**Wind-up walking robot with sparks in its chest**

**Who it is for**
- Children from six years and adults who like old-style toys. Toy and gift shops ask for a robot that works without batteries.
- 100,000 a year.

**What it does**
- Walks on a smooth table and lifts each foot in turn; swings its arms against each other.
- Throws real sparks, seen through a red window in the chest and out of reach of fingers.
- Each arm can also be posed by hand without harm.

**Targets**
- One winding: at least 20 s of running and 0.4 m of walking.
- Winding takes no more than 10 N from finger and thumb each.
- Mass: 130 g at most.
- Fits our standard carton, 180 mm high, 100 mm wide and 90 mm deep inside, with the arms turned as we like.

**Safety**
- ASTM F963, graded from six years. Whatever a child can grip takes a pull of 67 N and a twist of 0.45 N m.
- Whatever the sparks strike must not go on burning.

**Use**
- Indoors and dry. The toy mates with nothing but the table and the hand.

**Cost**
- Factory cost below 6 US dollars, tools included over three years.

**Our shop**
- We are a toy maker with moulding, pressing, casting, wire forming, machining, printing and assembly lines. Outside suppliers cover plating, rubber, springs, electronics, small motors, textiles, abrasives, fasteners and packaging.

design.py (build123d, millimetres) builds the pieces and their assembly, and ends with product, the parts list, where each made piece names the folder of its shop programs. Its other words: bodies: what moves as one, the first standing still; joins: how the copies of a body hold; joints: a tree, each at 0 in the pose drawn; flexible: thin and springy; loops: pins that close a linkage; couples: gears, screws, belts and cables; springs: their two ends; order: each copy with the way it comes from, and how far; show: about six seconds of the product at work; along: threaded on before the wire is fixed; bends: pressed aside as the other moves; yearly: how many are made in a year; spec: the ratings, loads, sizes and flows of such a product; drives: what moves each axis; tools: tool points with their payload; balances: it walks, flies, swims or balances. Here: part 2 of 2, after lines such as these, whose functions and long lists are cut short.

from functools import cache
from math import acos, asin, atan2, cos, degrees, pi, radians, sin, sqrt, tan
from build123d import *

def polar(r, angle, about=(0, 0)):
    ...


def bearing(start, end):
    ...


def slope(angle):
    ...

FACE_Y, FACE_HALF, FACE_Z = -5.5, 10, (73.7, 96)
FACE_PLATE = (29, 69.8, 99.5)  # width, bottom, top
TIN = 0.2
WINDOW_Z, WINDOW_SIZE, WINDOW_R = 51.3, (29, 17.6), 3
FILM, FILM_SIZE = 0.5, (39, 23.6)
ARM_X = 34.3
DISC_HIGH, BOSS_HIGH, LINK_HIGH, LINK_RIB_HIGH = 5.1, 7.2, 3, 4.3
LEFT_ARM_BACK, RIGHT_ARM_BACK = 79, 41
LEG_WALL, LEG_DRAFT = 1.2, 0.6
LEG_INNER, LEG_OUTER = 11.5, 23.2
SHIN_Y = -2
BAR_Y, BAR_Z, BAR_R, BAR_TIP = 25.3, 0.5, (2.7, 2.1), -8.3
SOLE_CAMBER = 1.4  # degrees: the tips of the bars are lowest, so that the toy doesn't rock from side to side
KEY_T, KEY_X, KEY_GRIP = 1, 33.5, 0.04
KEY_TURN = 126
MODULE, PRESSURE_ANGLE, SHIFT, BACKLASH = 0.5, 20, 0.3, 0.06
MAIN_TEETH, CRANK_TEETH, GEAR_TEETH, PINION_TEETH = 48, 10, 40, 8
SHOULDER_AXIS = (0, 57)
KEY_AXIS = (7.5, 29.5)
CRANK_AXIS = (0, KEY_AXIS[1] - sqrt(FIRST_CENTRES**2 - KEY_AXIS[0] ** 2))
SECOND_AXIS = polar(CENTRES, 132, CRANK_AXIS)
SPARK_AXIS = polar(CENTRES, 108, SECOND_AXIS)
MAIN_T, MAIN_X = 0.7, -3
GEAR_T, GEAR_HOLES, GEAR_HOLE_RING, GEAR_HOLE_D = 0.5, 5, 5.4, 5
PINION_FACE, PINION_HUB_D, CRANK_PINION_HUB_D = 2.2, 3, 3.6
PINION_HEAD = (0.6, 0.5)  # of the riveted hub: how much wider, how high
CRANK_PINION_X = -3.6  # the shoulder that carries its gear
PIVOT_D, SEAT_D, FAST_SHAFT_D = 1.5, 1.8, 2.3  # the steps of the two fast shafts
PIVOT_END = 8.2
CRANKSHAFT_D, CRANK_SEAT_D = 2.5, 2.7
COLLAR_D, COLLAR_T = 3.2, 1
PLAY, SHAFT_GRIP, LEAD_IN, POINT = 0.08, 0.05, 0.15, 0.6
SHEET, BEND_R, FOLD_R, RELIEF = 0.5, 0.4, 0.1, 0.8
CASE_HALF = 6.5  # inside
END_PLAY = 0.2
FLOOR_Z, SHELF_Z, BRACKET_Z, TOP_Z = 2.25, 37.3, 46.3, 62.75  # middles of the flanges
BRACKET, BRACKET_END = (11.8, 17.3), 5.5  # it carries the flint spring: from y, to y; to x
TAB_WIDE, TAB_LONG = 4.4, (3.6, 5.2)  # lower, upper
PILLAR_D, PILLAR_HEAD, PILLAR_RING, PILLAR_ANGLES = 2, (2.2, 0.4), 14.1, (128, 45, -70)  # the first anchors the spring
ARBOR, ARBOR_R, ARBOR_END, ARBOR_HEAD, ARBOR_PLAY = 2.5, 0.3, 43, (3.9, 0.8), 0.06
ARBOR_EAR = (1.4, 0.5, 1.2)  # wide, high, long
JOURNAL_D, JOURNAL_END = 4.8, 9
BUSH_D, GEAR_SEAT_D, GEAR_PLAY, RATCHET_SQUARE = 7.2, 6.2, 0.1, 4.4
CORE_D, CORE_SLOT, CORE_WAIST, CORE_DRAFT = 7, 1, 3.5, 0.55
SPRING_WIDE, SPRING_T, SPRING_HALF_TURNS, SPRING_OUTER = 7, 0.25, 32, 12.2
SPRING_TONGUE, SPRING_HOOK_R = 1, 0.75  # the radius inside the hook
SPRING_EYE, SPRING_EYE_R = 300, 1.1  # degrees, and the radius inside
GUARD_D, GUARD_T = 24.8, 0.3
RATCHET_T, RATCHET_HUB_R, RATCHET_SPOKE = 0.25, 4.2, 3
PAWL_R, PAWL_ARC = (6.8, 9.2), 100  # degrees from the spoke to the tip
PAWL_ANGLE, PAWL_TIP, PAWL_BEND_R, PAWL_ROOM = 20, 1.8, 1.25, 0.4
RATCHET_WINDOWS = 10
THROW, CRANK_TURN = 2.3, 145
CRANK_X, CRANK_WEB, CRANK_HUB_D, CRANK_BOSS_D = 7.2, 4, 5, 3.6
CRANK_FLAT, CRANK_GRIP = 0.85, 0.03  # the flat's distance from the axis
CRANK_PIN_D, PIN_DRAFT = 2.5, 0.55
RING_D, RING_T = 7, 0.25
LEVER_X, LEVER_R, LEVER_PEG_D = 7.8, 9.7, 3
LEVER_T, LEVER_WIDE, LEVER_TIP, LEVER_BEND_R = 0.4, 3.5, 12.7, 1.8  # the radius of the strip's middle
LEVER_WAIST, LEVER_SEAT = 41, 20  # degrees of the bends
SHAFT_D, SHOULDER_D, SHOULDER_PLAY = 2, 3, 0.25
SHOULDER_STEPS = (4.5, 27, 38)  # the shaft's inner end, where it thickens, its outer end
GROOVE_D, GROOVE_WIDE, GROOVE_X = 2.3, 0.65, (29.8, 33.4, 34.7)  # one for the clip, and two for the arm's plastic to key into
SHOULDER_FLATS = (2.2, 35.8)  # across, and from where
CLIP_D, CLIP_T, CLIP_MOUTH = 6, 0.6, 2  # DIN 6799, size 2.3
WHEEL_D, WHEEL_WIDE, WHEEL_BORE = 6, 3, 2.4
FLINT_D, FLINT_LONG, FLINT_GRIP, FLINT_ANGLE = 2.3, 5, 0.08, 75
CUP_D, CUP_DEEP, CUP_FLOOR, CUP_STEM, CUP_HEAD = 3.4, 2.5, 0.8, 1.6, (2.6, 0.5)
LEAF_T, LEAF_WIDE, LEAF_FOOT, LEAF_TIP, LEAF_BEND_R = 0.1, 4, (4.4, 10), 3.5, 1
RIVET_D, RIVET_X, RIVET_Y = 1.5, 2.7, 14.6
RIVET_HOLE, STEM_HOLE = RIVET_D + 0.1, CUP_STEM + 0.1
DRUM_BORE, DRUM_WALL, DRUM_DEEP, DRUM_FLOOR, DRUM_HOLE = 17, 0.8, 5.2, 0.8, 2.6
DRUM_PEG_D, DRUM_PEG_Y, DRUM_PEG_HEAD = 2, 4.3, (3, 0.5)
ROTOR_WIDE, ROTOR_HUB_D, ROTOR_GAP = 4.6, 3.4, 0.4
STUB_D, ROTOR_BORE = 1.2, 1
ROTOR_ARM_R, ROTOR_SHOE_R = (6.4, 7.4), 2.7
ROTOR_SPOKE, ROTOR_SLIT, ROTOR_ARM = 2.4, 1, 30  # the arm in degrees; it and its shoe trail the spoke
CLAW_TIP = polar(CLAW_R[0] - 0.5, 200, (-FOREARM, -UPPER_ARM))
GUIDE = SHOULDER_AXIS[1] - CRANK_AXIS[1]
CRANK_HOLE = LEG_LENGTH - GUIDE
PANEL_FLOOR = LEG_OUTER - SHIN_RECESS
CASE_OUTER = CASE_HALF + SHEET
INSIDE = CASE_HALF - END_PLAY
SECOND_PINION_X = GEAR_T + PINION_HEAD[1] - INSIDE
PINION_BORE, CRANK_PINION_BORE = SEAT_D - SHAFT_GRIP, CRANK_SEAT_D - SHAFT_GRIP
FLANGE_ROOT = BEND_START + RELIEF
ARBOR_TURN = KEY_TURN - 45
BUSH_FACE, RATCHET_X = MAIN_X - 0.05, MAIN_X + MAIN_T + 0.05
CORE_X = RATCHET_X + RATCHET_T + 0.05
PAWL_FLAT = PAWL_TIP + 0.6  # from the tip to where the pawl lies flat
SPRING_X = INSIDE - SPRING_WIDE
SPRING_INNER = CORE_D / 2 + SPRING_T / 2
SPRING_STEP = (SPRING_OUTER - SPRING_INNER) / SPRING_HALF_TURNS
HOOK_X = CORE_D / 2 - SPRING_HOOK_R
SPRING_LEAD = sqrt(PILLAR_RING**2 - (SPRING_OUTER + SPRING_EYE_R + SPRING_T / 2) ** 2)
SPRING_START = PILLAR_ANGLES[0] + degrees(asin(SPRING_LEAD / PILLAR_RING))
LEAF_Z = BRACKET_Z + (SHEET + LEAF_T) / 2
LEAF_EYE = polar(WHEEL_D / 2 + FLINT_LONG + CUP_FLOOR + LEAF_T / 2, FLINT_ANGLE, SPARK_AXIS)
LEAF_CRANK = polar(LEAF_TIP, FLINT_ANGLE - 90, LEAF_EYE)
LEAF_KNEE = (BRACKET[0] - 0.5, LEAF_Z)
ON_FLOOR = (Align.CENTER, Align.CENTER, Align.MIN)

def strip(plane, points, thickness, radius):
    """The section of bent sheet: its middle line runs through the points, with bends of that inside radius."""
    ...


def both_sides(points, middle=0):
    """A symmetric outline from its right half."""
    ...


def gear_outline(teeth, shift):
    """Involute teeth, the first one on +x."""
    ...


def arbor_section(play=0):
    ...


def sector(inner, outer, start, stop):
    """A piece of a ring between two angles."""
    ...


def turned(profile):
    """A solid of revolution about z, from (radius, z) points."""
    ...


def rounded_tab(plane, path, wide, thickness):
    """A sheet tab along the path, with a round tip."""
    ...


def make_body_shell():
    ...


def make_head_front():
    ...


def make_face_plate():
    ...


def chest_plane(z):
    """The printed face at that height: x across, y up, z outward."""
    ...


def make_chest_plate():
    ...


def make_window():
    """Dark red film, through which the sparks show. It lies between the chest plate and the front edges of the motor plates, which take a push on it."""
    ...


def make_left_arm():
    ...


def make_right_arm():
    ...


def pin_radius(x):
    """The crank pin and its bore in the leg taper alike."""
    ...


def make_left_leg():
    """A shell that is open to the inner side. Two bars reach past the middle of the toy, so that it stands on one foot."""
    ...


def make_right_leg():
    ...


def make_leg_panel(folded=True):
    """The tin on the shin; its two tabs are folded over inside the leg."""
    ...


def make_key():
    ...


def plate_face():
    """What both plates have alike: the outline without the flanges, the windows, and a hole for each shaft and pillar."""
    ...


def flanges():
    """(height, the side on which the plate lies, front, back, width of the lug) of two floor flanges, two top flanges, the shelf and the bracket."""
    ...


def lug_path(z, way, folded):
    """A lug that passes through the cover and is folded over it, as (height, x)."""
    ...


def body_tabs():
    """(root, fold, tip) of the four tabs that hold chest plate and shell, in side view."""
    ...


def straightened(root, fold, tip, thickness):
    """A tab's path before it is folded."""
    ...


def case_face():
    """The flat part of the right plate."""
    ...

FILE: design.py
def make_motor_case(folded=True):
    """The right plate with its flanges. Their lugs hold the cover, and their tabs the chest plate and the shell."""
    middle = -CASE_HALF - SHEET / 2
    with BuildPart() as case:
        with BuildSketch(Plane.XY.offset(-CASE_OUTER)):
            add(case_face())
        extrude(amount=SHEET)
        for z, way, front, back, lug in flanges():
            extrude(strip(Plane.YZ.offset(front), [(z + way * FLANGE_ROOT, middle), (z, middle), (z, CASE_HALF if lug else BRACKET_END)], SHEET, BEND_R), back - front, dir=(1, 0, 0))
            if lug:  # the one beside the lowest pillar only locates the cover, and stays straight
                add(rounded_tab(Plane.YZ.offset((front + back) / 2), lug_path(z, way, folded and (z > FLOOR_Z or front < 0)), lug, SHEET))
        for path in body_tabs():
            add(rounded_tab(Plane.XY, path if folded else straightened(*path, SHEET), TAB_WIDE, SHEET))
        with Locations([Location((RIVET_Y, BRACKET_Z, x), (90, 0, 0)) for x in (-RIVET_X, RIVET_X)]):
            Cylinder(RIVET_HOLE / 2, 2 * SHEET, mode=Mode.SUBTRACT)
    return case.part


def make_motor_cover():
    with BuildPart() as cover:
        with BuildSketch():
            add(plate_face())
            for z, way, front, back, lug in flanges():
                if z in (FLOOR_Z, TOP_Z):
                    with Locations((front, z + way * (FLANGE_ROOT - SHEET / 2) / 2)):
                        Rectangle(back - front, FLANGE_ROOT + SHEET / 2, align=(Align.MIN, Align.CENTER))
                if lug:
                    with Locations(((front + back) / 2, z)):
                        Rectangle(lug + 0.15, SHEET + 0.15, mode=Mode.SUBTRACT)
            with Locations(SPARK_AXIS), GridLocations(2 * DRUM_PEG_Y, 0, 2, 1):
                Circle((DRUM_PEG_D + 0.1) / 2, mode=Mode.SUBTRACT)
        extrude(amount=SHEET)
    return cover.part


def pillar_profile(riveted):
    r, (head_d, head_high) = PIVOT_D / 2, PILLAR_HEAD
    end = CASE_OUTER + (head_high if riveted else round(head_high * (head_d / PIVOT_D) ** 2, 1))
    tail = [(r, CASE_OUTER), (head_d / 2, CASE_OUTER), (head_d / 2, end)] if riveted else [(r, end - 0.3), (r - 0.25, end)]
    half = [(PILLAR_D / 2, CASE_HALF), (r, CASE_HALF), *tail, (0, end)]
    return [(a, -b) for a, b in reversed(half)] + half


def make_spring_pillar(riveted=True):
    """It is riveted into the case first, and over the cover last. The three tie the plates round the arbor, and fence the mainspring."""
    return turned(pillar_profile(riveted))


# ---------------------------------------------------------------- mainspring, arbor and ratchet


def make_mainspring():
    """Half turns of growing radius. The inner end hooks into the core's slot, and the outer end closes round a pillar."""
    hook = SPRING_HOOK_R + SPRING_T / 2
    with BuildPart() as spring:
        with BuildSketch():
            with BuildLine():
                tongue = Line((HOOK_X - SPRING_TONGUE, hook), (HOOK_X, hook))
                turn = JernArc(tongue @ 1, tongue % 1, hook, -90)
                for k in range(SPRING_HALF_TURNS):
                    turn = JernArc(turn @ 1, turn % 1, SPRING_INNER + k * SPRING_STEP, -180)
                lead = PolarLine(turn @ 1, SPRING_LEAD, direction=turn % 1)
                JernArc(lead @ 1, lead % 1, SPRING_EYE_R + SPRING_T / 2, SPRING_EYE)
            trace(line_width=SPRING_T)
        extrude(amount=SPRING_WIDE, dir=(0, 0, 1))
    return spring.part


def arbor_profile():
    """Its head and its point; the shank is as thick as the square is over its corners."""
    r, (head_d, head_high) = (ARBOR / 2 - ARBOR_R) * sqrt(2) + ARBOR_R + 0.01, ARBOR_HEAD
    start = -JOURNAL_END - head_high
    return [(0, start), (head_d / 2, start), (head_d / 2, -JOURNAL_END), (r, -JOURNAL_END), (r, ARBOR_END - POINT), (r - POINT, ARBOR_END), (0, ARBOR_END)]


def make_arbor(staked=True):
    """A square nail. Bush and core are stacked against its head, and two ears are staked up behind them."""
    wide, high, long = ARBOR_EAR
    with BuildPart() as arbor:
        add(turned(arbor_profile()))
        with BuildSketch(Plane.XY.offset(-JOURNAL_END)):
            Circle(ARBOR_HEAD[0])
            add(arbor_section(), mode=Mode.SUBTRACT)
        extrude(amount=ARBOR_END + JOURNAL_END, mode=Mode.SUBTRACT)
        if staked:
            with BuildSketch(Plane.XZ):
                Polygon(*both_sides([(ARBOR / 2 + high, JOURNAL_END), (ARBOR / 2, JOURNAL_END + long)]))
            extrude(amount=wide / 2, both=True)
    return arbor.part


def make_spring_guard():
    """A loose film washer that keeps the coils off the ratchet and the crank pinion."""
    with BuildPart() as guard:
        with BuildSketch():
            Circle(GUARD_D / 2)
            Circle(CORE_D / 2 + 0.15, mode=Mode.SUBTRACT)
        extrude(amount=GUARD_T)
    return guard.part


def arbor_bore(start, waist, stop):
    """A square hole that slips on the arbor. It has a lead-in at its start, and draft each way from its waist."""
    with BuildPart() as bore:
        for z, lead in ((start, 2 * LEAD_IN), (start + 2 * LEAD_IN, 0), (waist, 0), (stop, 0)):
            with BuildSketch(Plane.XY.offset(z)):
                add(arbor_section(ARBOR_PLAY + lead + 2 * abs(z - waist) * slope(CORE_DRAFT)))
        loft(ruled=True)
    return bore.part


def core_slot():
    """It takes the spring's hook, whose bend lies on a round nose. It is open to the right, where the spring is pushed on."""
    with BuildPart() as slot:
        for z in (CORE_X, INSIDE):
            grow = (INSIDE - z) * slope(CORE_DRAFT)
            floor, nose, far = HOOK_X - SPRING_TONGUE - 0.05 - grow, SPRING_HOOK_R - grow, SPRING_HOOK_R + CORE_SLOT + grow
            with BuildSketch(Plane.XY.offset(z).rotated((0, 0, SPRING_START - ARBOR_TURN))):
                with BuildLine():
                    bend = CenterArc((HOOK_X, 0), nose, 10, 80)
                    Polyline(bend @ 1, (floor, nose), (floor, far), (CORE_D, far), (CORE_D, (bend @ 0).Y), bend @ 0)
                make_face()
        loft()
    return slot.part


def make_spring_core():
    """Keyed on the square arbor: the drum that the spring hooks into, and the left journal."""
    r = JOURNAL_D / 2
    with BuildPart() as core:
        add(turned([(0, CORE_X), (CORE_D / 2, CORE_X), (CORE_D / 2 - 0.08, INSIDE), (r, INSIDE), (r, JOURNAL_END - POINT), (r - 0.3, JOURNAL_END), (0, JOURNAL_END)]))
        add([arbor_bore(CORE_X, CORE_WAIST, JOURNAL_END), core_slot()], mode=Mode.SUBTRACT)
    return core.part


def ratchet_square(play=0):
    with BuildSketch() as square:
        RectangleRounded(RATCHET_SQUARE + play, RATCHET_SQUARE + play, 0.4)
    return square.sketch


def make_arbor_bush():
    """Keyed on the square arbor: the right journal, the seat on which the main gear turns, and the square that drives the ratchet."""
    r, seat = JOURNAL_D / 2, GEAR_SEAT_D / 2
    with BuildPart() as bush:
        add(turned([(0, -JOURNAL_END), (r - 0.3, -JOURNAL_END), (r, POINT - JOURNAL_END), (r, -INSIDE), (BUSH_D / 2 - 0.06, -INSIDE), (BUSH_D / 2, BUSH_FACE), (seat, BUSH_FACE), (seat, RATCHET_X), (0, RATCHET_X)]))
        with BuildSketch(Plane.XY.offset(RATCHET_X)):
            add(ratchet_square())
        extrude(amount=CORE_X - RATCHET_X)
        add(arbor_bore(-JOURNAL_END, BUSH_FACE, CORE_X), mode=Mode.SUBTRACT)
    return bush.part


def ratchet_outline(short):
    """A hub with two spokes, and on each a pawl that is an arc about the arbor; the pawls end that much short of their tips."""
    inner, outer = PAWL_R
    with BuildSketch() as outline:
        Rectangle(2 * outer, RATCHET_SPOKE)
        Circle(outer, mode=Mode.INTERSECT)
        Circle(RATCHET_HUB_R)
        with PolarLocations(0, 2):
            add(sector(inner, outer, -PAWL_ARC - 10, 0))
        fillet(outline.vertices().filter_by(lambda v: abs(abs(v.Y) - RATCHET_SPOKE / 2) < 0.01), 0.8)
        with PolarLocations(inner - 1, 2, start_angle=-PAWL_ARC), Locations((0, short)):
            Rectangle(outer - inner + 2, short + 3, align=(Align.MIN, Align.MAX), mode=Mode.SUBTRACT)
        add(ratchet_square(0.06), mode=Mode.SUBTRACT)
    return outline.sketch


def make_ratchet():
    """The tips of its pawls push the main gear by its windows, and ride out of them on their ramps while the toy is wound."""
    knee = (PAWL_TIP * cos(radians(PAWL_ANGLE)) + RATCHET_T / 2 * sin(radians(PAWL_ANGLE)), RATCHET_T / 2)
    with BuildPart() as tip:
        extrude(strip(Plane.YZ, [(PAWL_FLAT, RATCHET_T / 2), knee, polar(PAWL_TIP, 180 + PAWL_ANGLE, knee)], RATCHET_T, PAWL_BEND_R), PAWL_R[1] + 1, dir=(1, 0, 0))
        extrude(sector(*PAWL_R, -10, 45), 2, both=True, mode=Mode.INTERSECT)
    with BuildPart() as ratchet:
        extrude(ratchet_outline(PAWL_FLAT), RATCHET_T)
        with PolarLocations(0, 2, start_angle=-PAWL_ARC):
            add(tip.part)
    return ratchet.part


def make_main_gear():
    with BuildSketch() as window:
        add(sector(PAWL_R[0] - PAWL_ROOM, PAWL_R[1] + PAWL_ROOM, 0, 180 / RATCHET_WINDOWS))
        fillet(window.vertices(), 0.25)
    with BuildPart() as gear:
        with BuildSketch():
            add(gear_outline(MAIN_TEETH, -SHIFT))
            Circle((GEAR_SEAT_D + GEAR_PLAY) / 2, mode=Mode.SUBTRACT)
            with PolarLocations(0, RATCHET_WINDOWS, start_angle=-PAWL_ARC):
                add(window.sketch, mode=Mode.SUBTRACT)
        extrude(amount=MAIN_T)
    return gear.part


# ---------------------------------------------------------------- gear train


def gear_wheel(hub_d):
    with BuildPart() as gear:
        with BuildSketch():
            add(gear_outline(GEAR_TEETH, -SHIFT))
            Circle((hub_d + 0.02) / 2, mode=Mode.SUBTRACT)
            with PolarLocations(GEAR_HOLE_RING, GEAR_HOLES):
                Circle(GEAR_HOLE_D / 2, mode=Mode.SUBTRACT)
        extrude(amount=GEAR_T)
    return gear.part


def make_crank_gear():
    return gear_wheel(CRANK_PINION_HUB_D)


def make_gear():
    return gear_wheel(PINION_HUB_D)


def hub_length(hub_d, bore):
    """Of a pinion's hub, before it is riveted over the gear."""
    wider, high = PINION_HEAD
    return round(GEAR_T + high * ((hub_d + wider) ** 2 - bore**2) / (hub_d**2 - bore**2), 1)


def pinion(teeth, hub_d, bore, riveted):
    """Teeth above z = 0, and a hub for the next gear below it."""
    r, (wider, high) = hub_d / 2, PINION_HEAD
    end = -GEAR_T - high if riveted else -hub_length(hub_d, bore)
    rim = r + wider / 2 if riveted else r
    neck = [(rim, -GEAR_T), (r, -GEAR_T)] if riveted else []
    with BuildPart() as part:
        extrude(gear_outline(teeth, SHIFT), PINION_FACE)
        add(turned([(0, 0), (0, end), (rim - LEAD_IN, end), (rim, end + LEAD_IN), *neck, (r, 0)]))
        with Locations(Plane.XY.offset(end).reverse()):
            CounterSinkHole(bore / 2, bore / 2 + LEAD_IN, counter_sink_angle=90)
    return part.part


def make_crank_pinion(riveted=True):
    return pinion(CRANK_TEETH, CRANK_PINION_HUB_D, CRANK_PINION_BORE, riveted)


def make_second_pinion(riveted=True):
    return pinion(PINION_TEETH, PINION_HUB_D, PINION_BORE, riveted)


def make_spark_pinion():
    return pinion(PINION_TEETH, PINION_HUB_D, PINION_BORE, riveted=False)


def stepped(start, steps):
    """The profile of a shaft with pointed ends, from its steps as (diameter, to z). The first step rises to the pinion's seat by a cone, and the others are shoulders."""
    profile, (first, _), (last, end) = [], steps[0], steps[-1]
    for (d, z), (following, _) in zip(steps, steps[1:]):
        profile += [(d / 2, z), (following / 2, z if profile else z + 2 * LEAD_IN)]
    return [(0, start), ((first - POINT) / 2, start), (first / 2, start + POINT), *profile, (last / 2, end - POINT), ((last - POINT) / 2, end), (0, end)]


def gear_shaft_steps():
    return [(PIVOT_D, -INSIDE), (SEAT_D, SECOND_PINION_X + PINION_FACE), (FAST_SHAFT_D, INSIDE), (PIVOT_D, PIVOT_END)]


def make_gear_shaft():
    """The pinion is pressed up to a shoulder; it and the shoulder at the other end keep the shaft between the plates."""
    return turned(stepped(-PIVOT_END, gear_shaft_steps()))


def spark_shaft_steps():
    seat, collar = PINION_FACE + hub_length(PINION_HUB_D, PINION_BORE) - INSIDE, WHEEL_WIDE / 2
    return [(PIVOT_D, -INSIDE), (SEAT_D, seat), (FAST_SHAFT_D, collar), (COLLAR_D, collar + COLLAR_T), (FAST_SHAFT_D, INSIDE), (PIVOT_D, PIVOT_END), (STUB_D, PIVOT_END + ROTOR_WIDE)]


def make_spark_shaft():
    """Wheel, pinion and governor rotor each have a seat and a shoulder of their own, and each passes clear over the seats before it."""
    return turned(stepped(-PIVOT_END, spark_shaft_steps()))


def crankshaft_steps():
    collar = CRANK_PINION_X + PINION_FACE
    return [(CRANKSHAFT_D, CRANK_PINION_X - GEAR_T - PINION_HEAD[1]), (CRANK_SEAT_D, collar), (COLLAR_D, collar + COLLAR_T), (CRANKSHAFT_D, CRANK_X + CRANK_WEB)]


def make_crankshaft():
    """A flat at each end, on opposite sides, sets the cranks half a turn apart; its step stops them."""
    with BuildPart() as shaft:
        add(turned(stepped(-CRANK_X - CRANK_WEB, crankshaft_steps())))
        with Locations([Rot(0, turn, 0) * Pos(CRANK_FLAT, 0, CRANK_X) for turn in (0, 180)]):
            Box(CRANKSHAFT_D, 2 * CRANKSHAFT_D, CRANK_WEB, align=(Align.MIN, Align.CENTER, Align.MIN), mode=Mode.SUBTRACT)
    return shaft.part


def shoulder_shaft_profile():
    inner, step, outer = SHOULDER_STEPS
    return [(0, inner), ((SHAFT_D - POINT) / 2, inner), (SHAFT_D / 2, inner + POINT), (SHAFT_D / 2, step - 1), (SHOULDER_D / 2, step), (SHOULDER_D / 2, outer), (0, outer)]

def make_shoulder_shaft():
    """One for each arm. It runs in the shell and in a motor plate, and guides the top of a leg."""
    with BuildPart() as shaft:
        add(turned(shoulder_shaft_profile()))
        for x in GROOVE_X:
            add(turned([(GROOVE_D / 2, x), (SHOULDER_D, x), (SHOULDER_D, x + GROOVE_WIDE), (GROOVE_D / 2, x + GROOVE_WIDE)]), mode=Mode.SUBTRACT)
        over, start = SHOULDER_FLATS
        with Locations((0, 0, start)), PolarLocations(over / 2, 2):
            Box(SHOULDER_D, SHOULDER_D, SHOULDER_STEPS[2] - start, align=(Align.MIN, Align.CENTER, Align.MIN), mode=Mode.SUBTRACT)
    return shaft.part


def make_e_clip():
    with BuildPart() as clip:
        with BuildSketch():
            Circle(CLIP_D / 2)
            Circle(GROOVE_D / 2, mode=Mode.SUBTRACT)
            Rectangle(CLIP_D, CLIP_MOUTH, align=(Align.MIN, Align.CENTER), mode=Mode.SUBTRACT)
        extrude(amount=CLIP_T)
    return clip.part


def make_crank():
    pin_end, r = LEG_OUTER + 1.8 - CRANK_X, CRANK_PIN_D / 2
    hub, boss = CRANK_HUB_D / 2, CRANK_BOSS_D / 2
    flank = degrees(acos((hub - boss) / THROW))
    with BuildPart() as crank:
        with BuildSketch():
            with BuildLine():
                heel = CenterArc((0, 0), hub, flank, 360 - 2 * flank)
                toe = CenterArc((THROW, 0), boss, -flank, 2 * flank)
                Line(heel @ 1, toe @ 0)
                Line(toe @ 1, heel @ 0)
            make_face()
        extrude(amount=CRANK_WEB, taper=1)
        with Locations((THROW, 0)):
            add(turned([(0, CRANK_WEB), (pin_radius(CRANK_X + CRANK_WEB), CRANK_WEB), (r, LEG_OUTER - CRANK_X), (r, pin_end - 0.5), (r - 0.3, pin_end), (0, pin_end)]))
        for z, grow in ((0, LEAD_IN), (2 * LEAD_IN, -CRANK_GRIP / 2), (CRANK_WEB, -CRANK_GRIP / 2)):  # D-shaped hole with a lead-in
            with BuildSketch(Plane.XY.offset(z)):
                Circle(CRANKSHAFT_D / 2 + grow)
                split(bisect_by=Plane.YZ.offset(CRANK_FLAT + grow), keep=Keep.BOTTOM)
        loft(ruled=True, mode=Mode.SUBTRACT)
    return crank.part


def make_retaining_ring():
    """Push-on ring for a plain 2.5 mm pin."""
    with BuildPart() as ring:
        with BuildSketch():
            Circle(RING_D / 2)
            Circle(CRANK_PIN_D / 2 - 0.02, mode=Mode.SUBTRACT)
            with PolarLocations(CRANK_PIN_D / 2, 4):
                Rectangle(1.8, 0.5, mode=Mode.SUBTRACT)
        extrude(amount=RING_T)
    return ring.part


def lever_path():
    """The length of a prong, and the bends of one jaw from there to the middle of the bow."""
    waist = 2 * LEVER_BEND_R * (sin(radians(LEVER_WAIST)) + sin(radians(LEVER_SEAT)))
    crest = -LEVER_WAIST - LEVER_SEAT
    return LEVER_TIP - waist, [LEVER_WAIST, crest, 2 * LEVER_SEAT, crest, LEVER_WAIST + 90]


def make_arm_lever():
    """A steel hairpin that the peg of a leg rocks. Its jaws spring on the shoulder shaft, and slip when the arm is turned by hand."""
    prong, jaw = lever_path()
    with BuildPart() as lever:
        with BuildSketch():
            with BuildLine():
                run = Line((LEVER_TIP, LEVER_BEND_R), (LEVER_TIP - prong, LEVER_BEND_R))
                for angle in jaw + jaw[::-1]:
                    run = JernArc(run @ 1, run % 1, LEVER_BEND_R, angle)
                Line(run @ 1, (LEVER_TIP, -LEVER_BEND_R))
            trace(line_width=LEVER_T)
        extrude(amount=LEVER_WIDE, dir=(0, 0, 1))
    return lever.part


# ---------------------------------------------------------------- spark unit


def make_spark_wheel():
    """A small grinding wheel, cemented on its seat against the collar."""
    with BuildPart() as wheel:
        with BuildSketch():
            Circle(WHEEL_D / 2)
            Circle(WHEEL_BORE / 2, mode=Mode.SUBTRACT)
        extrude(amount=WHEEL_WIDE)
    return wheel.part


def make_flint():
    with BuildPart() as flint:
        Cylinder(FLINT_D / 2, FLINT_LONG, align=ON_FLOOR)
    return flint.part


def cup_profile(riveted):
    r, stem, bore = CUP_D / 2, CUP_STEM / 2, (FLINT_D - FLINT_GRIP) / 2
    floor, (head_d, head_high) = CUP_DEEP + CUP_FLOOR, CUP_HEAD
    neck = floor + LEAF_T
    tail = [(stem, neck), (head_d / 2, neck), (head_d / 2, neck + head_high)] if riveted else [(stem, neck + head_high * (head_d / CUP_STEM) ** 2)]
    return [(0, CUP_DEEP), (bore, CUP_DEEP), (bore, 0.25), (bore + LEAD_IN, 0), (r, 0), (r, floor), (stem, floor), *tail, (0, tail[-1][1])]


def make_flint_cup(riveted=True):
    """The flint is pressed into it, and its stem is riveted over the leaf."""
    return turned(cup_profile(riveted))


def make_flint_spring():
    """A leaf that reaches forward from the bracket and presses the flint on the wheel. The wheel drags it away from its root, and throws the sparks at the window."""
    eye = Plane((*LEAF_EYE, 0), x_dir=(0, 0, 1), z_dir=polar(1, FLINT_ANGLE))
    with BuildPart() as leaf:
        extrude(strip(Plane.XY, [(RIVET_Y + LEAF_FOOT[0] / 2, LEAF_Z), LEAF_KNEE, LEAF_CRANK, LEAF_EYE], LEAF_T, LEAF_BEND_R), LEAF_WIDE / 2, both=True)
        with BuildSketch(eye):
            Circle(LEAF_WIDE / 2)
        extrude(amount=LEAF_T / 2, both=True)
        with Locations(eye):
            Cylinder(STEM_HOLE / 2, 1, mode=Mode.SUBTRACT)
        with BuildSketch(Plane((RIVET_Y, LEAF_Z, 0), x_dir=(1, 0, 0), z_dir=(0, 1, 0))):
            RectangleRounded(*LEAF_FOOT, 1)
            with Locations((0, RIVET_X), (0, -RIVET_X)):
                Circle(RIVET_HOLE / 2, mode=Mode.SUBTRACT)
        extrude(amount=LEAF_T / 2, both=True)
    return leaf.part


def make_rivet():
    """Solid rivet 1.5, as set."""
    grip = SHEET + LEAF_T
    with BuildPart() as rivet:
        with BuildSketch(Plane.XZ):
            with BuildLine():
                top = TangentArc((0, 0.9), (1.3, 0), tangent=(1, 0))
                bottom = TangentArc((0, -grip - 0.9), (1.3, -grip), tangent=(1, 0))
                Polyline(top @ 1, (RIVET_D / 2, 0), (RIVET_D / 2, -grip), bottom @ 1)
                Line(top @ 0, bottom @ 0)
            make_face()
        revolve(axis=Axis.Z)
    return rivet.part


# ---------------------------------------------------------------- governor


def make_governor_rotor():
    """Two rubber shoes on thin arms. From 600 rpm they fly out against the drum, and keep the spark shaft under 2,200, which is 1.5 steps of each leg a second."""
    (inner, outer), rim = ROTOR_ARM_R, DRUM_BORE / 2 - ROTOR_GAP
    with BuildSketch() as weight:
        add(sector(ROTOR_SHOE_R, rim, -180, -ROTOR_ARM))
        Rectangle(DRUM_BORE, ROTOR_SPOKE + 2 * ROTOR_SLIT, mode=Mode.SUBTRACT)
        add(sector(inner, outer, -ROTOR_ARM, 0))
    with BuildPart() as rotor:
        with BuildSketch() as outline:
            Rectangle(2 * outer, ROTOR_SPOKE)
            Circle(outer, mode=Mode.INTERSECT)
            Circle(ROTOR_HUB_D / 2)
            with PolarLocations(0, 2):
                add(weight.sketch)
            Circle(ROTOR_BORE / 2, mode=Mode.SUBTRACT)
            fillet(outline.vertices().filter_by(lambda v: Vector(v).length > rim - 0.01), 0.5)
        extrude(amount=ROTOR_WIDE, dir=(0, 0, 1))
    return rotor.part


def make_governor_drum(staked=True):
    """Its floor lies on the outside of the cover, and its two pegs are staked over the inside."""
    r, (head_d, head_high), rim = DRUM_BORE / 2, DRUM_PEG_HEAD, -DRUM_FLOOR - DRUM_DEEP
    peg = DRUM_PEG_D / 2
    tail = [(peg, SHEET), (head_d / 2, SHEET), (head_d / 2, SHEET + head_high)] if staked else [(peg, SHEET + head_high * (head_d / DRUM_PEG_D) ** 2)]
    with BuildPart() as drum:
        add(turned([(DRUM_HOLE / 2, 0), (r + DRUM_WALL - 0.02, 0), (r + DRUM_WALL + 0.05, rim), (r + 0.05, rim), (r, -DRUM_FLOOR), (DRUM_HOLE / 2, -DRUM_FLOOR)]))
        with GridLocations(2 * DRUM_PEG_Y, 0, 2, 1):
            add(turned([(0, 0), (peg, 0), *tail, (0, tail[-1][1])]))
    return drum.part




def meshed(driver, driver_turn, driver_teeth, driven, driven_teeth):
    """The angle at which a pinion's gap faces its gear's tooth."""
    line = bearing(driver, driven)
    return line + 180 + 180 / driven_teeth - (driver_turn - line) * driver_teeth / driven_teeth


LEFT_PIN, RIGHT_PIN = polar(THROW, CRANK_TURN, CRANK_AXIS), polar(-THROW, CRANK_TURN, CRANK_AXIS)
LEFT_TILT, RIGHT_TILT = (bearing(pin, SHOULDER_AXIS) - 90 for pin in (LEFT_PIN, RIGHT_PIN))
LEFT_PEG, RIGHT_PEG = (polar(LEVER_R, tilt, polar(GUIDE, tilt + 90, pin)) for pin, tilt in ((LEFT_PIN, LEFT_TILT), (RIGHT_PIN, RIGHT_TILT)))
LEFT_LEVER, RIGHT_LEVER = (bearing(SHOULDER_AXIS, peg) for peg in (LEFT_PEG, RIGHT_PEG))
CRANK_PINION_TURN = meshed(KEY_AXIS, ARBOR_TURN, MAIN_TEETH, CRANK_AXIS, CRANK_TEETH)
SECOND_PINION_TURN = meshed(CRANK_AXIS, 0, GEAR_TEETH, SECOND_AXIS, PINION_TEETH)
SPARK_PINION_TURN = meshed(SECOND_AXIS, 0, GEAR_TEETH, SPARK_AXIS, PINION_TEETH)
BAR_DROP = (LEG_INNER - BAR_TIP - BAR_R[1]) * slope(SOLE_CAMBER)
RIGHT_TOE = polar(SHIN_Y - BAR_Y - BAR_R[1], RIGHT_TILT, polar(-CRANK_HOLE - BAR_DROP, RIGHT_TILT + 90, RIGHT_PIN))  # the tip of the front bar
TORSO = Pos(0, 0, -RIGHT_TOE[1])
FLIP = Rot(180, 0, 0)


def across(centre=(0, 0), x=0, turn=0):
    """The place of a piece that lies across the robot, x to the left of the middle."""
    return TORSO * Plane.YZ.location * Pos(*centre, x) * Rot(0, 0, turn)


def point(centre, x=0):
    return list(across(centre, x).position)


def toward(y, z):
    return [0, y, z]


LEFT_ARM, RIGHT_ARM = across(SHOULDER_AXIS, ARM_X, LEFT_ARM_BACK), across(SHOULDER_AXIS, -ARM_X, RIGHT_ARM_BACK)
LEFT_LEG = across(LEFT_PIN, 0, LEFT_TILT) * Pos(0, -CRANK_HOLE)
RIGHT_LEG = across(RIGHT_PIN, 0, RIGHT_TILT) * Pos(0, -CRANK_HOLE)
FLINT = across(SPARK_AXIS, 0, FLINT_ANGLE) * Pos(WHEEL_D / 2, 0) * Rot(0, 90, 0)

if __name__ == "__main__":
    panel, pillar, rivet = make_leg_panel(), make_spring_pillar(), make_rivet()
    crank, ring, shaft, lever, clip = make_crank(), make_retaining_ring(), make_shoulder_shaft(), make_arm_lever(), make_e_clip()
    assembly = Compound(children=[
        TORSO * make_body_shell(),  # Body shell-1
        TORSO * make_head_front(),  # Head front-1
        TORSO * Location((0, FACE_Y + TIN, sum(FACE_PLATE[1:]) / 2), (90, 0, 0)) * make_face_plate(),  # Face plate-1
        TORSO * make_chest_plate(),  # Chest plate-1
        TORSO * chest_plane(WINDOW_Z).offset(-TIN - FILM).location * make_window(),  # Window-1
        LEFT_ARM * make_left_arm(),  # Left arm-1
        RIGHT_ARM * make_right_arm(),  # Right arm-1
        LEFT_LEG * make_left_leg(),  # Left leg-1
        RIGHT_LEG * make_right_leg(),  # Right leg-1
        LEFT_LEG * Pos(SHIN_Y, 0, PANEL_FLOOR) * panel,  # Leg panel-1
        RIGHT_LEG * Location((SHIN_Y, 0, -PANEL_FLOOR), (0, 180, 0)) * panel,  # Leg panel-2
        across(KEY_AXIS, KEY_X, KEY_TURN) * make_key(),  # Key-1
        across() * make_motor_case(),  # Motor case-1
        across(x=CASE_HALF) * make_motor_cover(),  # Motor cover-1
        *[across(polar(PILLAR_RING, angle, KEY_AXIS)) * pillar for angle in PILLAR_ANGLES],  # Spring pillar
        across(KEY_AXIS, SPRING_X, SPRING_START) * make_mainspring(),  # Mainspring-1
        across(KEY_AXIS, SPRING_X - GUARD_T - 0.1) * make_spring_guard(),  # Spring guard-1
        across(KEY_AXIS, 0, ARBOR_TURN) * make_arbor(),  # Arbor-1
        across(KEY_AXIS, 0, ARBOR_TURN) * make_spring_core(),  # Spring core-1
        across(KEY_AXIS, 0, ARBOR_TURN) * make_arbor_bush(),  # Arbor bush-1
        across(KEY_AXIS, RATCHET_X, ARBOR_TURN) * make_ratchet(),  # Ratchet-1
        across(KEY_AXIS, MAIN_X, ARBOR_TURN) * make_main_gear(),  # Main gear-1
        across(CRANK_AXIS, 0, CRANK_TURN) * make_crankshaft(),  # Crankshaft-1
        across(CRANK_AXIS, CRANK_PINION_X, CRANK_PINION_TURN) * make_crank_pinion(),  # Crank pinion-1
        across(CRANK_AXIS, CRANK_PINION_X - GEAR_T) * make_crank_gear(),  # Crank gear-1
        across(SECOND_AXIS) * make_gear_shaft(),  # Gear shaft-1
        across(SECOND_AXIS, SECOND_PINION_X, SECOND_PINION_TURN) * make_second_pinion(),  # Second pinion-1
        across(SECOND_AXIS, SECOND_PINION_X - GEAR_T) * make_gear(),  # Gear-1
        across(SPARK_AXIS) * make_spark_shaft(),  # Spark shaft-1
        across(SPARK_AXIS, PINION_FACE - INSIDE, SPARK_PINION_TURN) * FLIP * make_spark_pinion(),  # Spark pinion-1
        across(SPARK_AXIS, -WHEEL_WIDE / 2) * make_spark_wheel(),  # Spark wheel-1
        across(SPARK_AXIS, PIVOT_END) * make_governor_rotor(),  # Governor rotor-1
        across(SPARK_AXIS, CASE_OUTER) * FLIP * make_governor_drum(),  # Governor drum-1
        FLINT * make_flint(),  # Flint-1
        FLINT * Pos(0, 0, FLINT_LONG - CUP_DEEP) * make_flint_cup(),  # Flint cup-1
        across() * make_flint_spring(),  # Flint spring-1
        *[TORSO * Pos(x, RIVET_Y, LEAF_Z + LEAF_T / 2) * rivet for x in (-RIVET_X, RIVET_X)],  # Rivet
        across(CRANK_AXIS, CRANK_X, CRANK_TURN) * crank,  # Crank-1
        across(CRANK_AXIS, -CRANK_X, CRANK_TURN + 180) * FLIP * crank,  # Crank-2
        across(LEFT_PIN, LEG_OUTER + END_PLAY) * ring,  # Retaining ring-1
        across(RIGHT_PIN, -LEG_OUTER - END_PLAY) * FLIP * ring,  # Retaining ring-2
        across(SHOULDER_AXIS, 0, LEFT_ARM_BACK) * shaft,  # Shoulder shaft-1
        across(SHOULDER_AXIS, 0, RIGHT_ARM_BACK) * FLIP * shaft,  # Shoulder shaft-2
        across(SHOULDER_AXIS, LEVER_X, LEFT_LEVER) * lever,  # Arm lever-1
        across(SHOULDER_AXIS, -LEVER_X, RIGHT_LEVER) * FLIP * lever,  # Arm lever-2
        across(SHOULDER_AXIS, GROOVE_X[0]) * clip,  # E-clip-1
        across(SHOULDER_AXIS, -GROOVE_X[0]) * FLIP * clip,  # E-clip-2
    ])

GREEN, YELLOW, TINPLATE = "#45c463 plastic", "#ffd23c plastic", "tin steel"
ARM_CLEAR = 225
SIDES = [("left", 1, LEFT_PIN, LEFT_TILT, LEFT_PEG, LEFT_LEVER), ("right", -1, RIGHT_PIN, RIGHT_TILT, RIGHT_PEG, RIGHT_LEVER)]
LEVER_MIDDLE = LEVER_X + LEVER_WIDE / 2
LEFT, RIGHT, FRONT, UP = [1, 0, 0], [-1, 0, 0], toward(-1, 0), toward(0, 1)


def made(name, material, finish, **more):
    return {name: {"folder": name.lower().replace(" ", "_"), "material": material, "finish": finish, **more}}


def hinge(name, on, moves, centre, x=0, **more):
    return {"name": name, "type": "hinge", "on": on, "moves": moves, "at": point(centre, x), "axis": LEFT, **more}


def put(copies, way=None, travel=30, **more):
    return {"put": [copies] if isinstance(copies, str) else copies, **({"from": way, "travel": travel} if way else {}), **more}


product = {
    "name": "Wind-up sparking toy robot",
    "yearly": 100000,
    "pieces": {
        **made("Body shell", "HIPS FR", GREEN),  # flame-retardant, like head front and legs, since sparks can reach them
        **made("Head front", "HIPS FR", GREEN),
        **made("Face plate", "steel DC01", TINPLATE),
        **made("Chest plate", "steel DC01", TINPLATE),
        **made("Window", "PC V0", "#6e1020 translucent plastic"),  # flame-retardant, since the sparks strike it
        **made("Left arm", "HIPS", YELLOW),
        **made("Right arm", "HIPS", YELLOW),
        **made("Left leg", "HIPS FR", YELLOW),
        **made("Right leg", "HIPS FR", YELLOW),
        **made("Leg panel", "steel DC01", TINPLATE, set=True),
        **made("Key", "steel DC01", "nickel"),
        **made("Motor case", "steel DC01", TINPLATE, set=True),
        **made("Motor cover", "steel DC01", TINPLATE),
        **made("Spring pillar", "cold-heading steel C10C", "steel", set=True),
        **made("Mainspring", "spring steel", "steel", flexible=True),
        **made("Spring guard", "PC V0", "white plastic"),
        **made("Arbor", "bolt steel 23MnB4", "steel", set=True),
        **made("Spring core", "zinc", "zinc"),
        **made("Arbor bush", "zinc", "zinc"),
        **made("Ratchet", "spring steel", "steel", flexible=True),
        **made("Main gear", "steel DC01", "steel"),
        **made("Crankshaft", "bolt steel 23MnB4", "steel"),  # hardened and tempered
        **made("Crank pinion", "brass C260", "brass", set=True),
        **made("Crank gear", "steel DC01", "steel"),
        **made("Gear", "steel DC01", "steel"),
        **made("Gear shaft", "cold-heading steel C10C", "steel"),
        **made("Second pinion", "brass C260", "brass", set=True),
        **made("Spark pinion", "brass C260", "brass"),
        **made("Spark shaft", "cold-heading steel C10C", "steel"),
        **made("Governor rotor", "rubber NBR", "black rubber"),
        **made("Governor drum", "PA66 V0", "black plastic", set=True),
        **made("Flint cup", "brass C260", "brass", set=True),
        **made("Flint spring", "spring steel", "steel", flexible=True),
        **made("Crank", "zinc", "zinc"),
        **made("Shoulder shaft", "cold-heading steel C10C", "steel"),
        **made("Arm lever", "spring steel", "steel", flexible=True),
        "Spark wheel": {"bought": f"corundum grinding wheel {WHEEL_D} x {WHEEL_WIDE} x {WHEEL_BORE}, grit 60", "material": "corundum", "finish": "grey paint", "grams": 0.17},
        "Flint": {"bought": "lighter flint 2.3 x 5", "material": "ferrocerium", "finish": "dark grey paint", "grams": 0.13},
        "Rivet": {"bought": f"RIVET {RIVET_D}x{SHEET + LEAF_T:g}"},
        "Retaining ring": {"bought": f"push-on retaining ring {CRANK_PIN_D} x {RING_D} x {RING_T}", "material": "spring steel", "finish": "blackened steel", "grams": 0.06, "flexible": True},
        "E-clip": {"bought": f"DIN6799 {GROOVE_D}"},
    },
    "bodies": {
        "body": ["Body shell-1"],
        "main gear": ["Main gear-1"],
        "key": ["Arbor-1", "Spring core-1", "Arbor bush-1", "Ratchet-1", "Key-1"],
        "crankshaft": ["Crankshaft-1", "Crank pinion-1", "Crank gear-1", "Crank-1", "Crank-2", "Retaining ring-1", "Retaining ring-2"],
        "second shaft": ["Gear shaft-1", "Second pinion-1", "Gear-1"],
        "spark wheel": ["Spark shaft-1", "Spark pinion-1", "Spark wheel-1", "Governor rotor-1"],
        "left leg": ["Left leg-1", "Leg panel-1"],
        "right leg": ["Right leg-1", "Leg panel-2"],
        "left lever": ["Arm lever-1"],
        "right lever": ["Arm lever-2"],
        "left arm": ["Shoulder shaft-1", "Left arm-1", "E-clip-1"],
        "right arm": ["Shoulder shaft-2", "Right arm-1", "E-clip-2"],
    },
    "joins": [
        ["Head front-1", "Body shell-1", "glue"],
        ["Window-1", "Chest plate-1", "glue"],
        *(["Motor case-1", other, "stake"] for other in ("Motor cover-1", "Body shell-1", "Chest plate-1")),  # tabs pass through slots and are folded over
        *([f"Leg panel-{k}", other, "stake"] for k, other in ((1, "Left leg-1"), (2, "Right leg-1"))),  # folded tabs too
        *([f"Spring pillar-{k + 1}", plate, "stake"] for k in range(len(PILLAR_ANGLES)) for plate in ("Motor case-1", "Motor cover-1")),
        ["Flint cup-1", "Flint spring-1", "stake"],
        ["Flint-1", "Flint cup-1", "press"],
        ["Arbor-1", "Spring core-1", "stake"],
        ["Arbor-1", "Key-1", "crimp"],  # its bands are squeezed shut on the square
        ["Governor drum-1", "Motor cover-1", "stake"],
        *(["Crankshaft-1", other, "press"] for other in ("Crank pinion-1", "Crank-1", "Crank-2")),
        ["Crank pinion-1", "Crank gear-1", "stake"],
        ["Gear shaft-1", "Second pinion-1", "press"],
        ["Second pinion-1", "Gear-1", "stake"],
        *(["Spark shaft-1", other, "press"] for other in ("Spark pinion-1", "Governor rotor-1")),
        ["Spark shaft-1", "Spark wheel-1", "glue"],
        *([f"Crank-{k}", f"Retaining ring-{k}", "press"] for k in (1, 2)),  # the ring's prongs bite into the pin
        *([arm, f"Shoulder shaft-{k}", "overmould"] for k, arm in ((1, "Left arm-1"), (2, "Right arm-1"))),
    ],
    "joints": [
        # Neither run nor wind is endless: the ratchet lets the key turn one way only, and the spring is coiled tight after 5 turns
        hinge("run", "body", "main gear", KEY_AXIS, after={"left arm": ARM_CLEAR}),
        hinge("wind", "main gear", "key", KEY_AXIS, after={"left arm": ARM_CLEAR}, holds_by=["Ratchet-1", "Main gear-1"]),
        hinge("crank", "body", "crankshaft", CRANK_AXIS),
        hinge("second shaft", "body", "second shaft", SECOND_AXIS),
        hinge("spark wheel", "body", "spark wheel", SPARK_AXIS),
        *(hinge(f"{side} leg", "crankshaft", f"{side} leg", pin, way * (LEG_INNER + LEG_OUTER) / 2) for side, way, pin, *_ in SIDES),
        # Each leg rocks the lever on its side, so that the arms swing against each other.
        *(hinge(f"{side} swing", "body", f"{side} lever", SHOULDER_AXIS, way * LEVER_MIDDLE) for side, way, *_ in SIDES),
        # Each arm is set by hand on its own. The key ends the range of the left one, and the right one turns all round.
        hinge("left arm", "left lever", "left arm", SHOULDER_AXIS, LEVER_MIDDLE, range=[-2, 268], holds_by=["Arm lever-1", "Shoulder shaft-1"]),
        hinge("right arm", "right lever", "right arm", SHOULDER_AXIS, -LEVER_MIDDLE, holds_by=["Arm lever-2", "Shoulder shaft-2"]),
    ],
    "loops": [
        *({"between": [f"{side} leg", f"{side} arm"], "type": "slot", "at": point(SHOULDER_AXIS, way * (LEG_OUTER - LEG_WALL / 2)), "axis": LEFT, "along": toward(*polar(1, 90 + tilt))} for side, way, _, tilt, *_ in SIDES),
        *({"between": [f"{side} lever", f"{side} leg"], "type": "slot", "at": point(peg, way * LEVER_MIDDLE), "axis": LEFT, "along": toward(*polar(1, turn))} for side, way, _, _, peg, turn in SIDES),
    ],
    "couples": [
        {"follows": "crank", "drive": "run", "ratio": -MAIN_TEETH / CRANK_TEETH, "between": ["Crank pinion-1", "Main gear-1"]},
        {"follows": "second shaft", "drive": "crank", "ratio": -GEAR_TEETH / PINION_TEETH, "between": ["Second pinion-1", "Crank gear-1"]},
        {"follows": "spark wheel", "drive": "second shaft", "ratio": -GEAR_TEETH / PINION_TEETH, "between": ["Spark pinion-1", "Gear-1"]},
    ],
    # The mainspring is the only supply. It drives the flint and the legs, and the governor takes the rest, so that the toy runs for 5 turns
    # of the key, and walks 0.5 m in 25 s. There are no cables or boards.
    "drives": [{"joint": "run", "by": ["Motor case-1", "Main gear-1"], "rated": 0.08, "peak": 0.115, "speed": 75}],
    "tools": [{"on": f"{side} arm-1", "at": list((place * Pos(*CLAW_TIP, way * DISC_HIGH / 2)).position), "payload_kg": 0} for side, place, way in (("Left", LEFT_ARM, 1), ("Right", RIGHT_ARM, -1))],
    "balances": True,
    "bends": [["Ratchet-1", "Main gear-1"]],  # the governor's arms bend too, by their own speed; they are drawn at rest
    "springs": [{"copy": "Mainspring-1", "from": ["body", point(polar(PILLAR_RING, PILLAR_ANGLES[0], KEY_AXIS), SPRING_X + SPRING_WIDE / 2)], "to": ["key", point(polar(HOOK_X - SPRING_TONGUE / 2, SPRING_START + 20, KEY_AXIS), SPRING_X + SPRING_WIDE / 2)]}],
    "order": [
        {"group": "second arbor", "steps": [put("Second pinion-1"), put("Gear-1", RIGHT, 10), put("Gear shaft-1", LEFT, 10)]},
        {"group": "crank arbor", "steps": [put("Crank pinion-1"), put("Crank gear-1", RIGHT, 10), put("Crankshaft-1", LEFT, 15)]},
        {"group": "spark arbor", "steps": [put("Spark shaft-1"), put("Spark wheel-1", RIGHT, 12), put("Spark pinion-1", RIGHT, 10)]},
        # The mainspring comes wound in a keeper ring, which is stripped off as it goes between the pillars.
        {"group": "barrel", "steps": [put("Spring core-1"), put("Mainspring-1", RIGHT, 12), put("Spring guard-1", RIGHT, 5)]},
        {"group": "winder", "steps": [put("Arbor-1"), *(put(copy, LEFT, 55) for copy in ("Arbor bush-1", "Main gear-1", "Ratchet-1", "@barrel"))]},
        {"group": "striker", "steps": [put("Flint spring-1"), put("Flint cup-1", toward(*polar(-1, FLINT_ANGLE)), 6), put("Flint-1", toward(*polar(-1, FLINT_ANGLE)), 6)]},
        {"group": "cover", "steps": [put("Motor cover-1"), put("Governor drum-1", LEFT, 8)]},
        {"group": "left leg", "steps": [put("Left leg-1"), put("Leg panel-1", LEFT, 12)]},
        {"group": "right leg", "steps": [put("Right leg-1"), put("Leg panel-2", RIGHT, 12)]},
        {"group": "left arm", "steps": [put("Shoulder shaft-1"), put("Left arm-1", LEFT, 10)]},
        {"group": "right arm", "steps": [put("Shoulder shaft-2"), put("Right arm-1", RIGHT, 10)]},
        {"group": "chest", "steps": [put("Chest plate-1"), put("Window-1", toward(1, 0), 35)]},
        {"group": "hood", "steps": [put("Head front-1"), put("Face plate-1", toward(1, 0), 10)]},
        put("Motor case-1"),
        put([f"Spring pillar-{k + 1}" for k in range(len(PILLAR_ANGLES))], LEFT, 20),
        put("@second arbor", LEFT, 20),
        put("@crank arbor", LEFT, 25),
        put("@spark arbor", LEFT, 20),
        put("@winder", LEFT, 25),
        put("@cover", LEFT, 45),
        put("Governor rotor-1", LEFT, 10),
        put("@striker", UP, 30),  # it is lowered on the wheel, and takes its preload as it is riveted down
        put(["Rivet-1", "Rivet-2"], UP, 20),
        put("Crank-1", LEFT, 10),
        put("Crank-2", RIGHT, 10),
        # Both crank pins get silicone grease, which the legs' polystyrene bears.
        put("@left leg", LEFT, 60),
        put("@right leg", RIGHT, 60),
        put("Retaining ring-1", LEFT, 10),
        put("Retaining ring-2", RIGHT, 10),
        put("Key-1", LEFT, 15),
        put("Body shell-1", toward(1, 0), 70),
        put("@left arm", LEFT, 35),
        put("@right arm", RIGHT, 35),
        put(["E-clip-1", "E-clip-2"], FRONT, 35),
        put("Arm lever-1", toward(*polar(-1, LEFT_LEVER)), 45),
        put("Arm lever-2", toward(*polar(-1, RIGHT_LEVER)), 45),
        put("@chest", FRONT, 35),
        put("@hood", FRONT, 30),
    ],
    "show": [
        {"move": {"left arm": ARM_CLEAR, "right arm": -60}, "seconds": 1},
        {"move": {"wind": 360}, "seconds": 1.2},
        {"move": {"run": -360}, "seconds": 4, "steady": True},
    ],
    "spec": {"grams": 118, "size": [None, None, 160]},
}
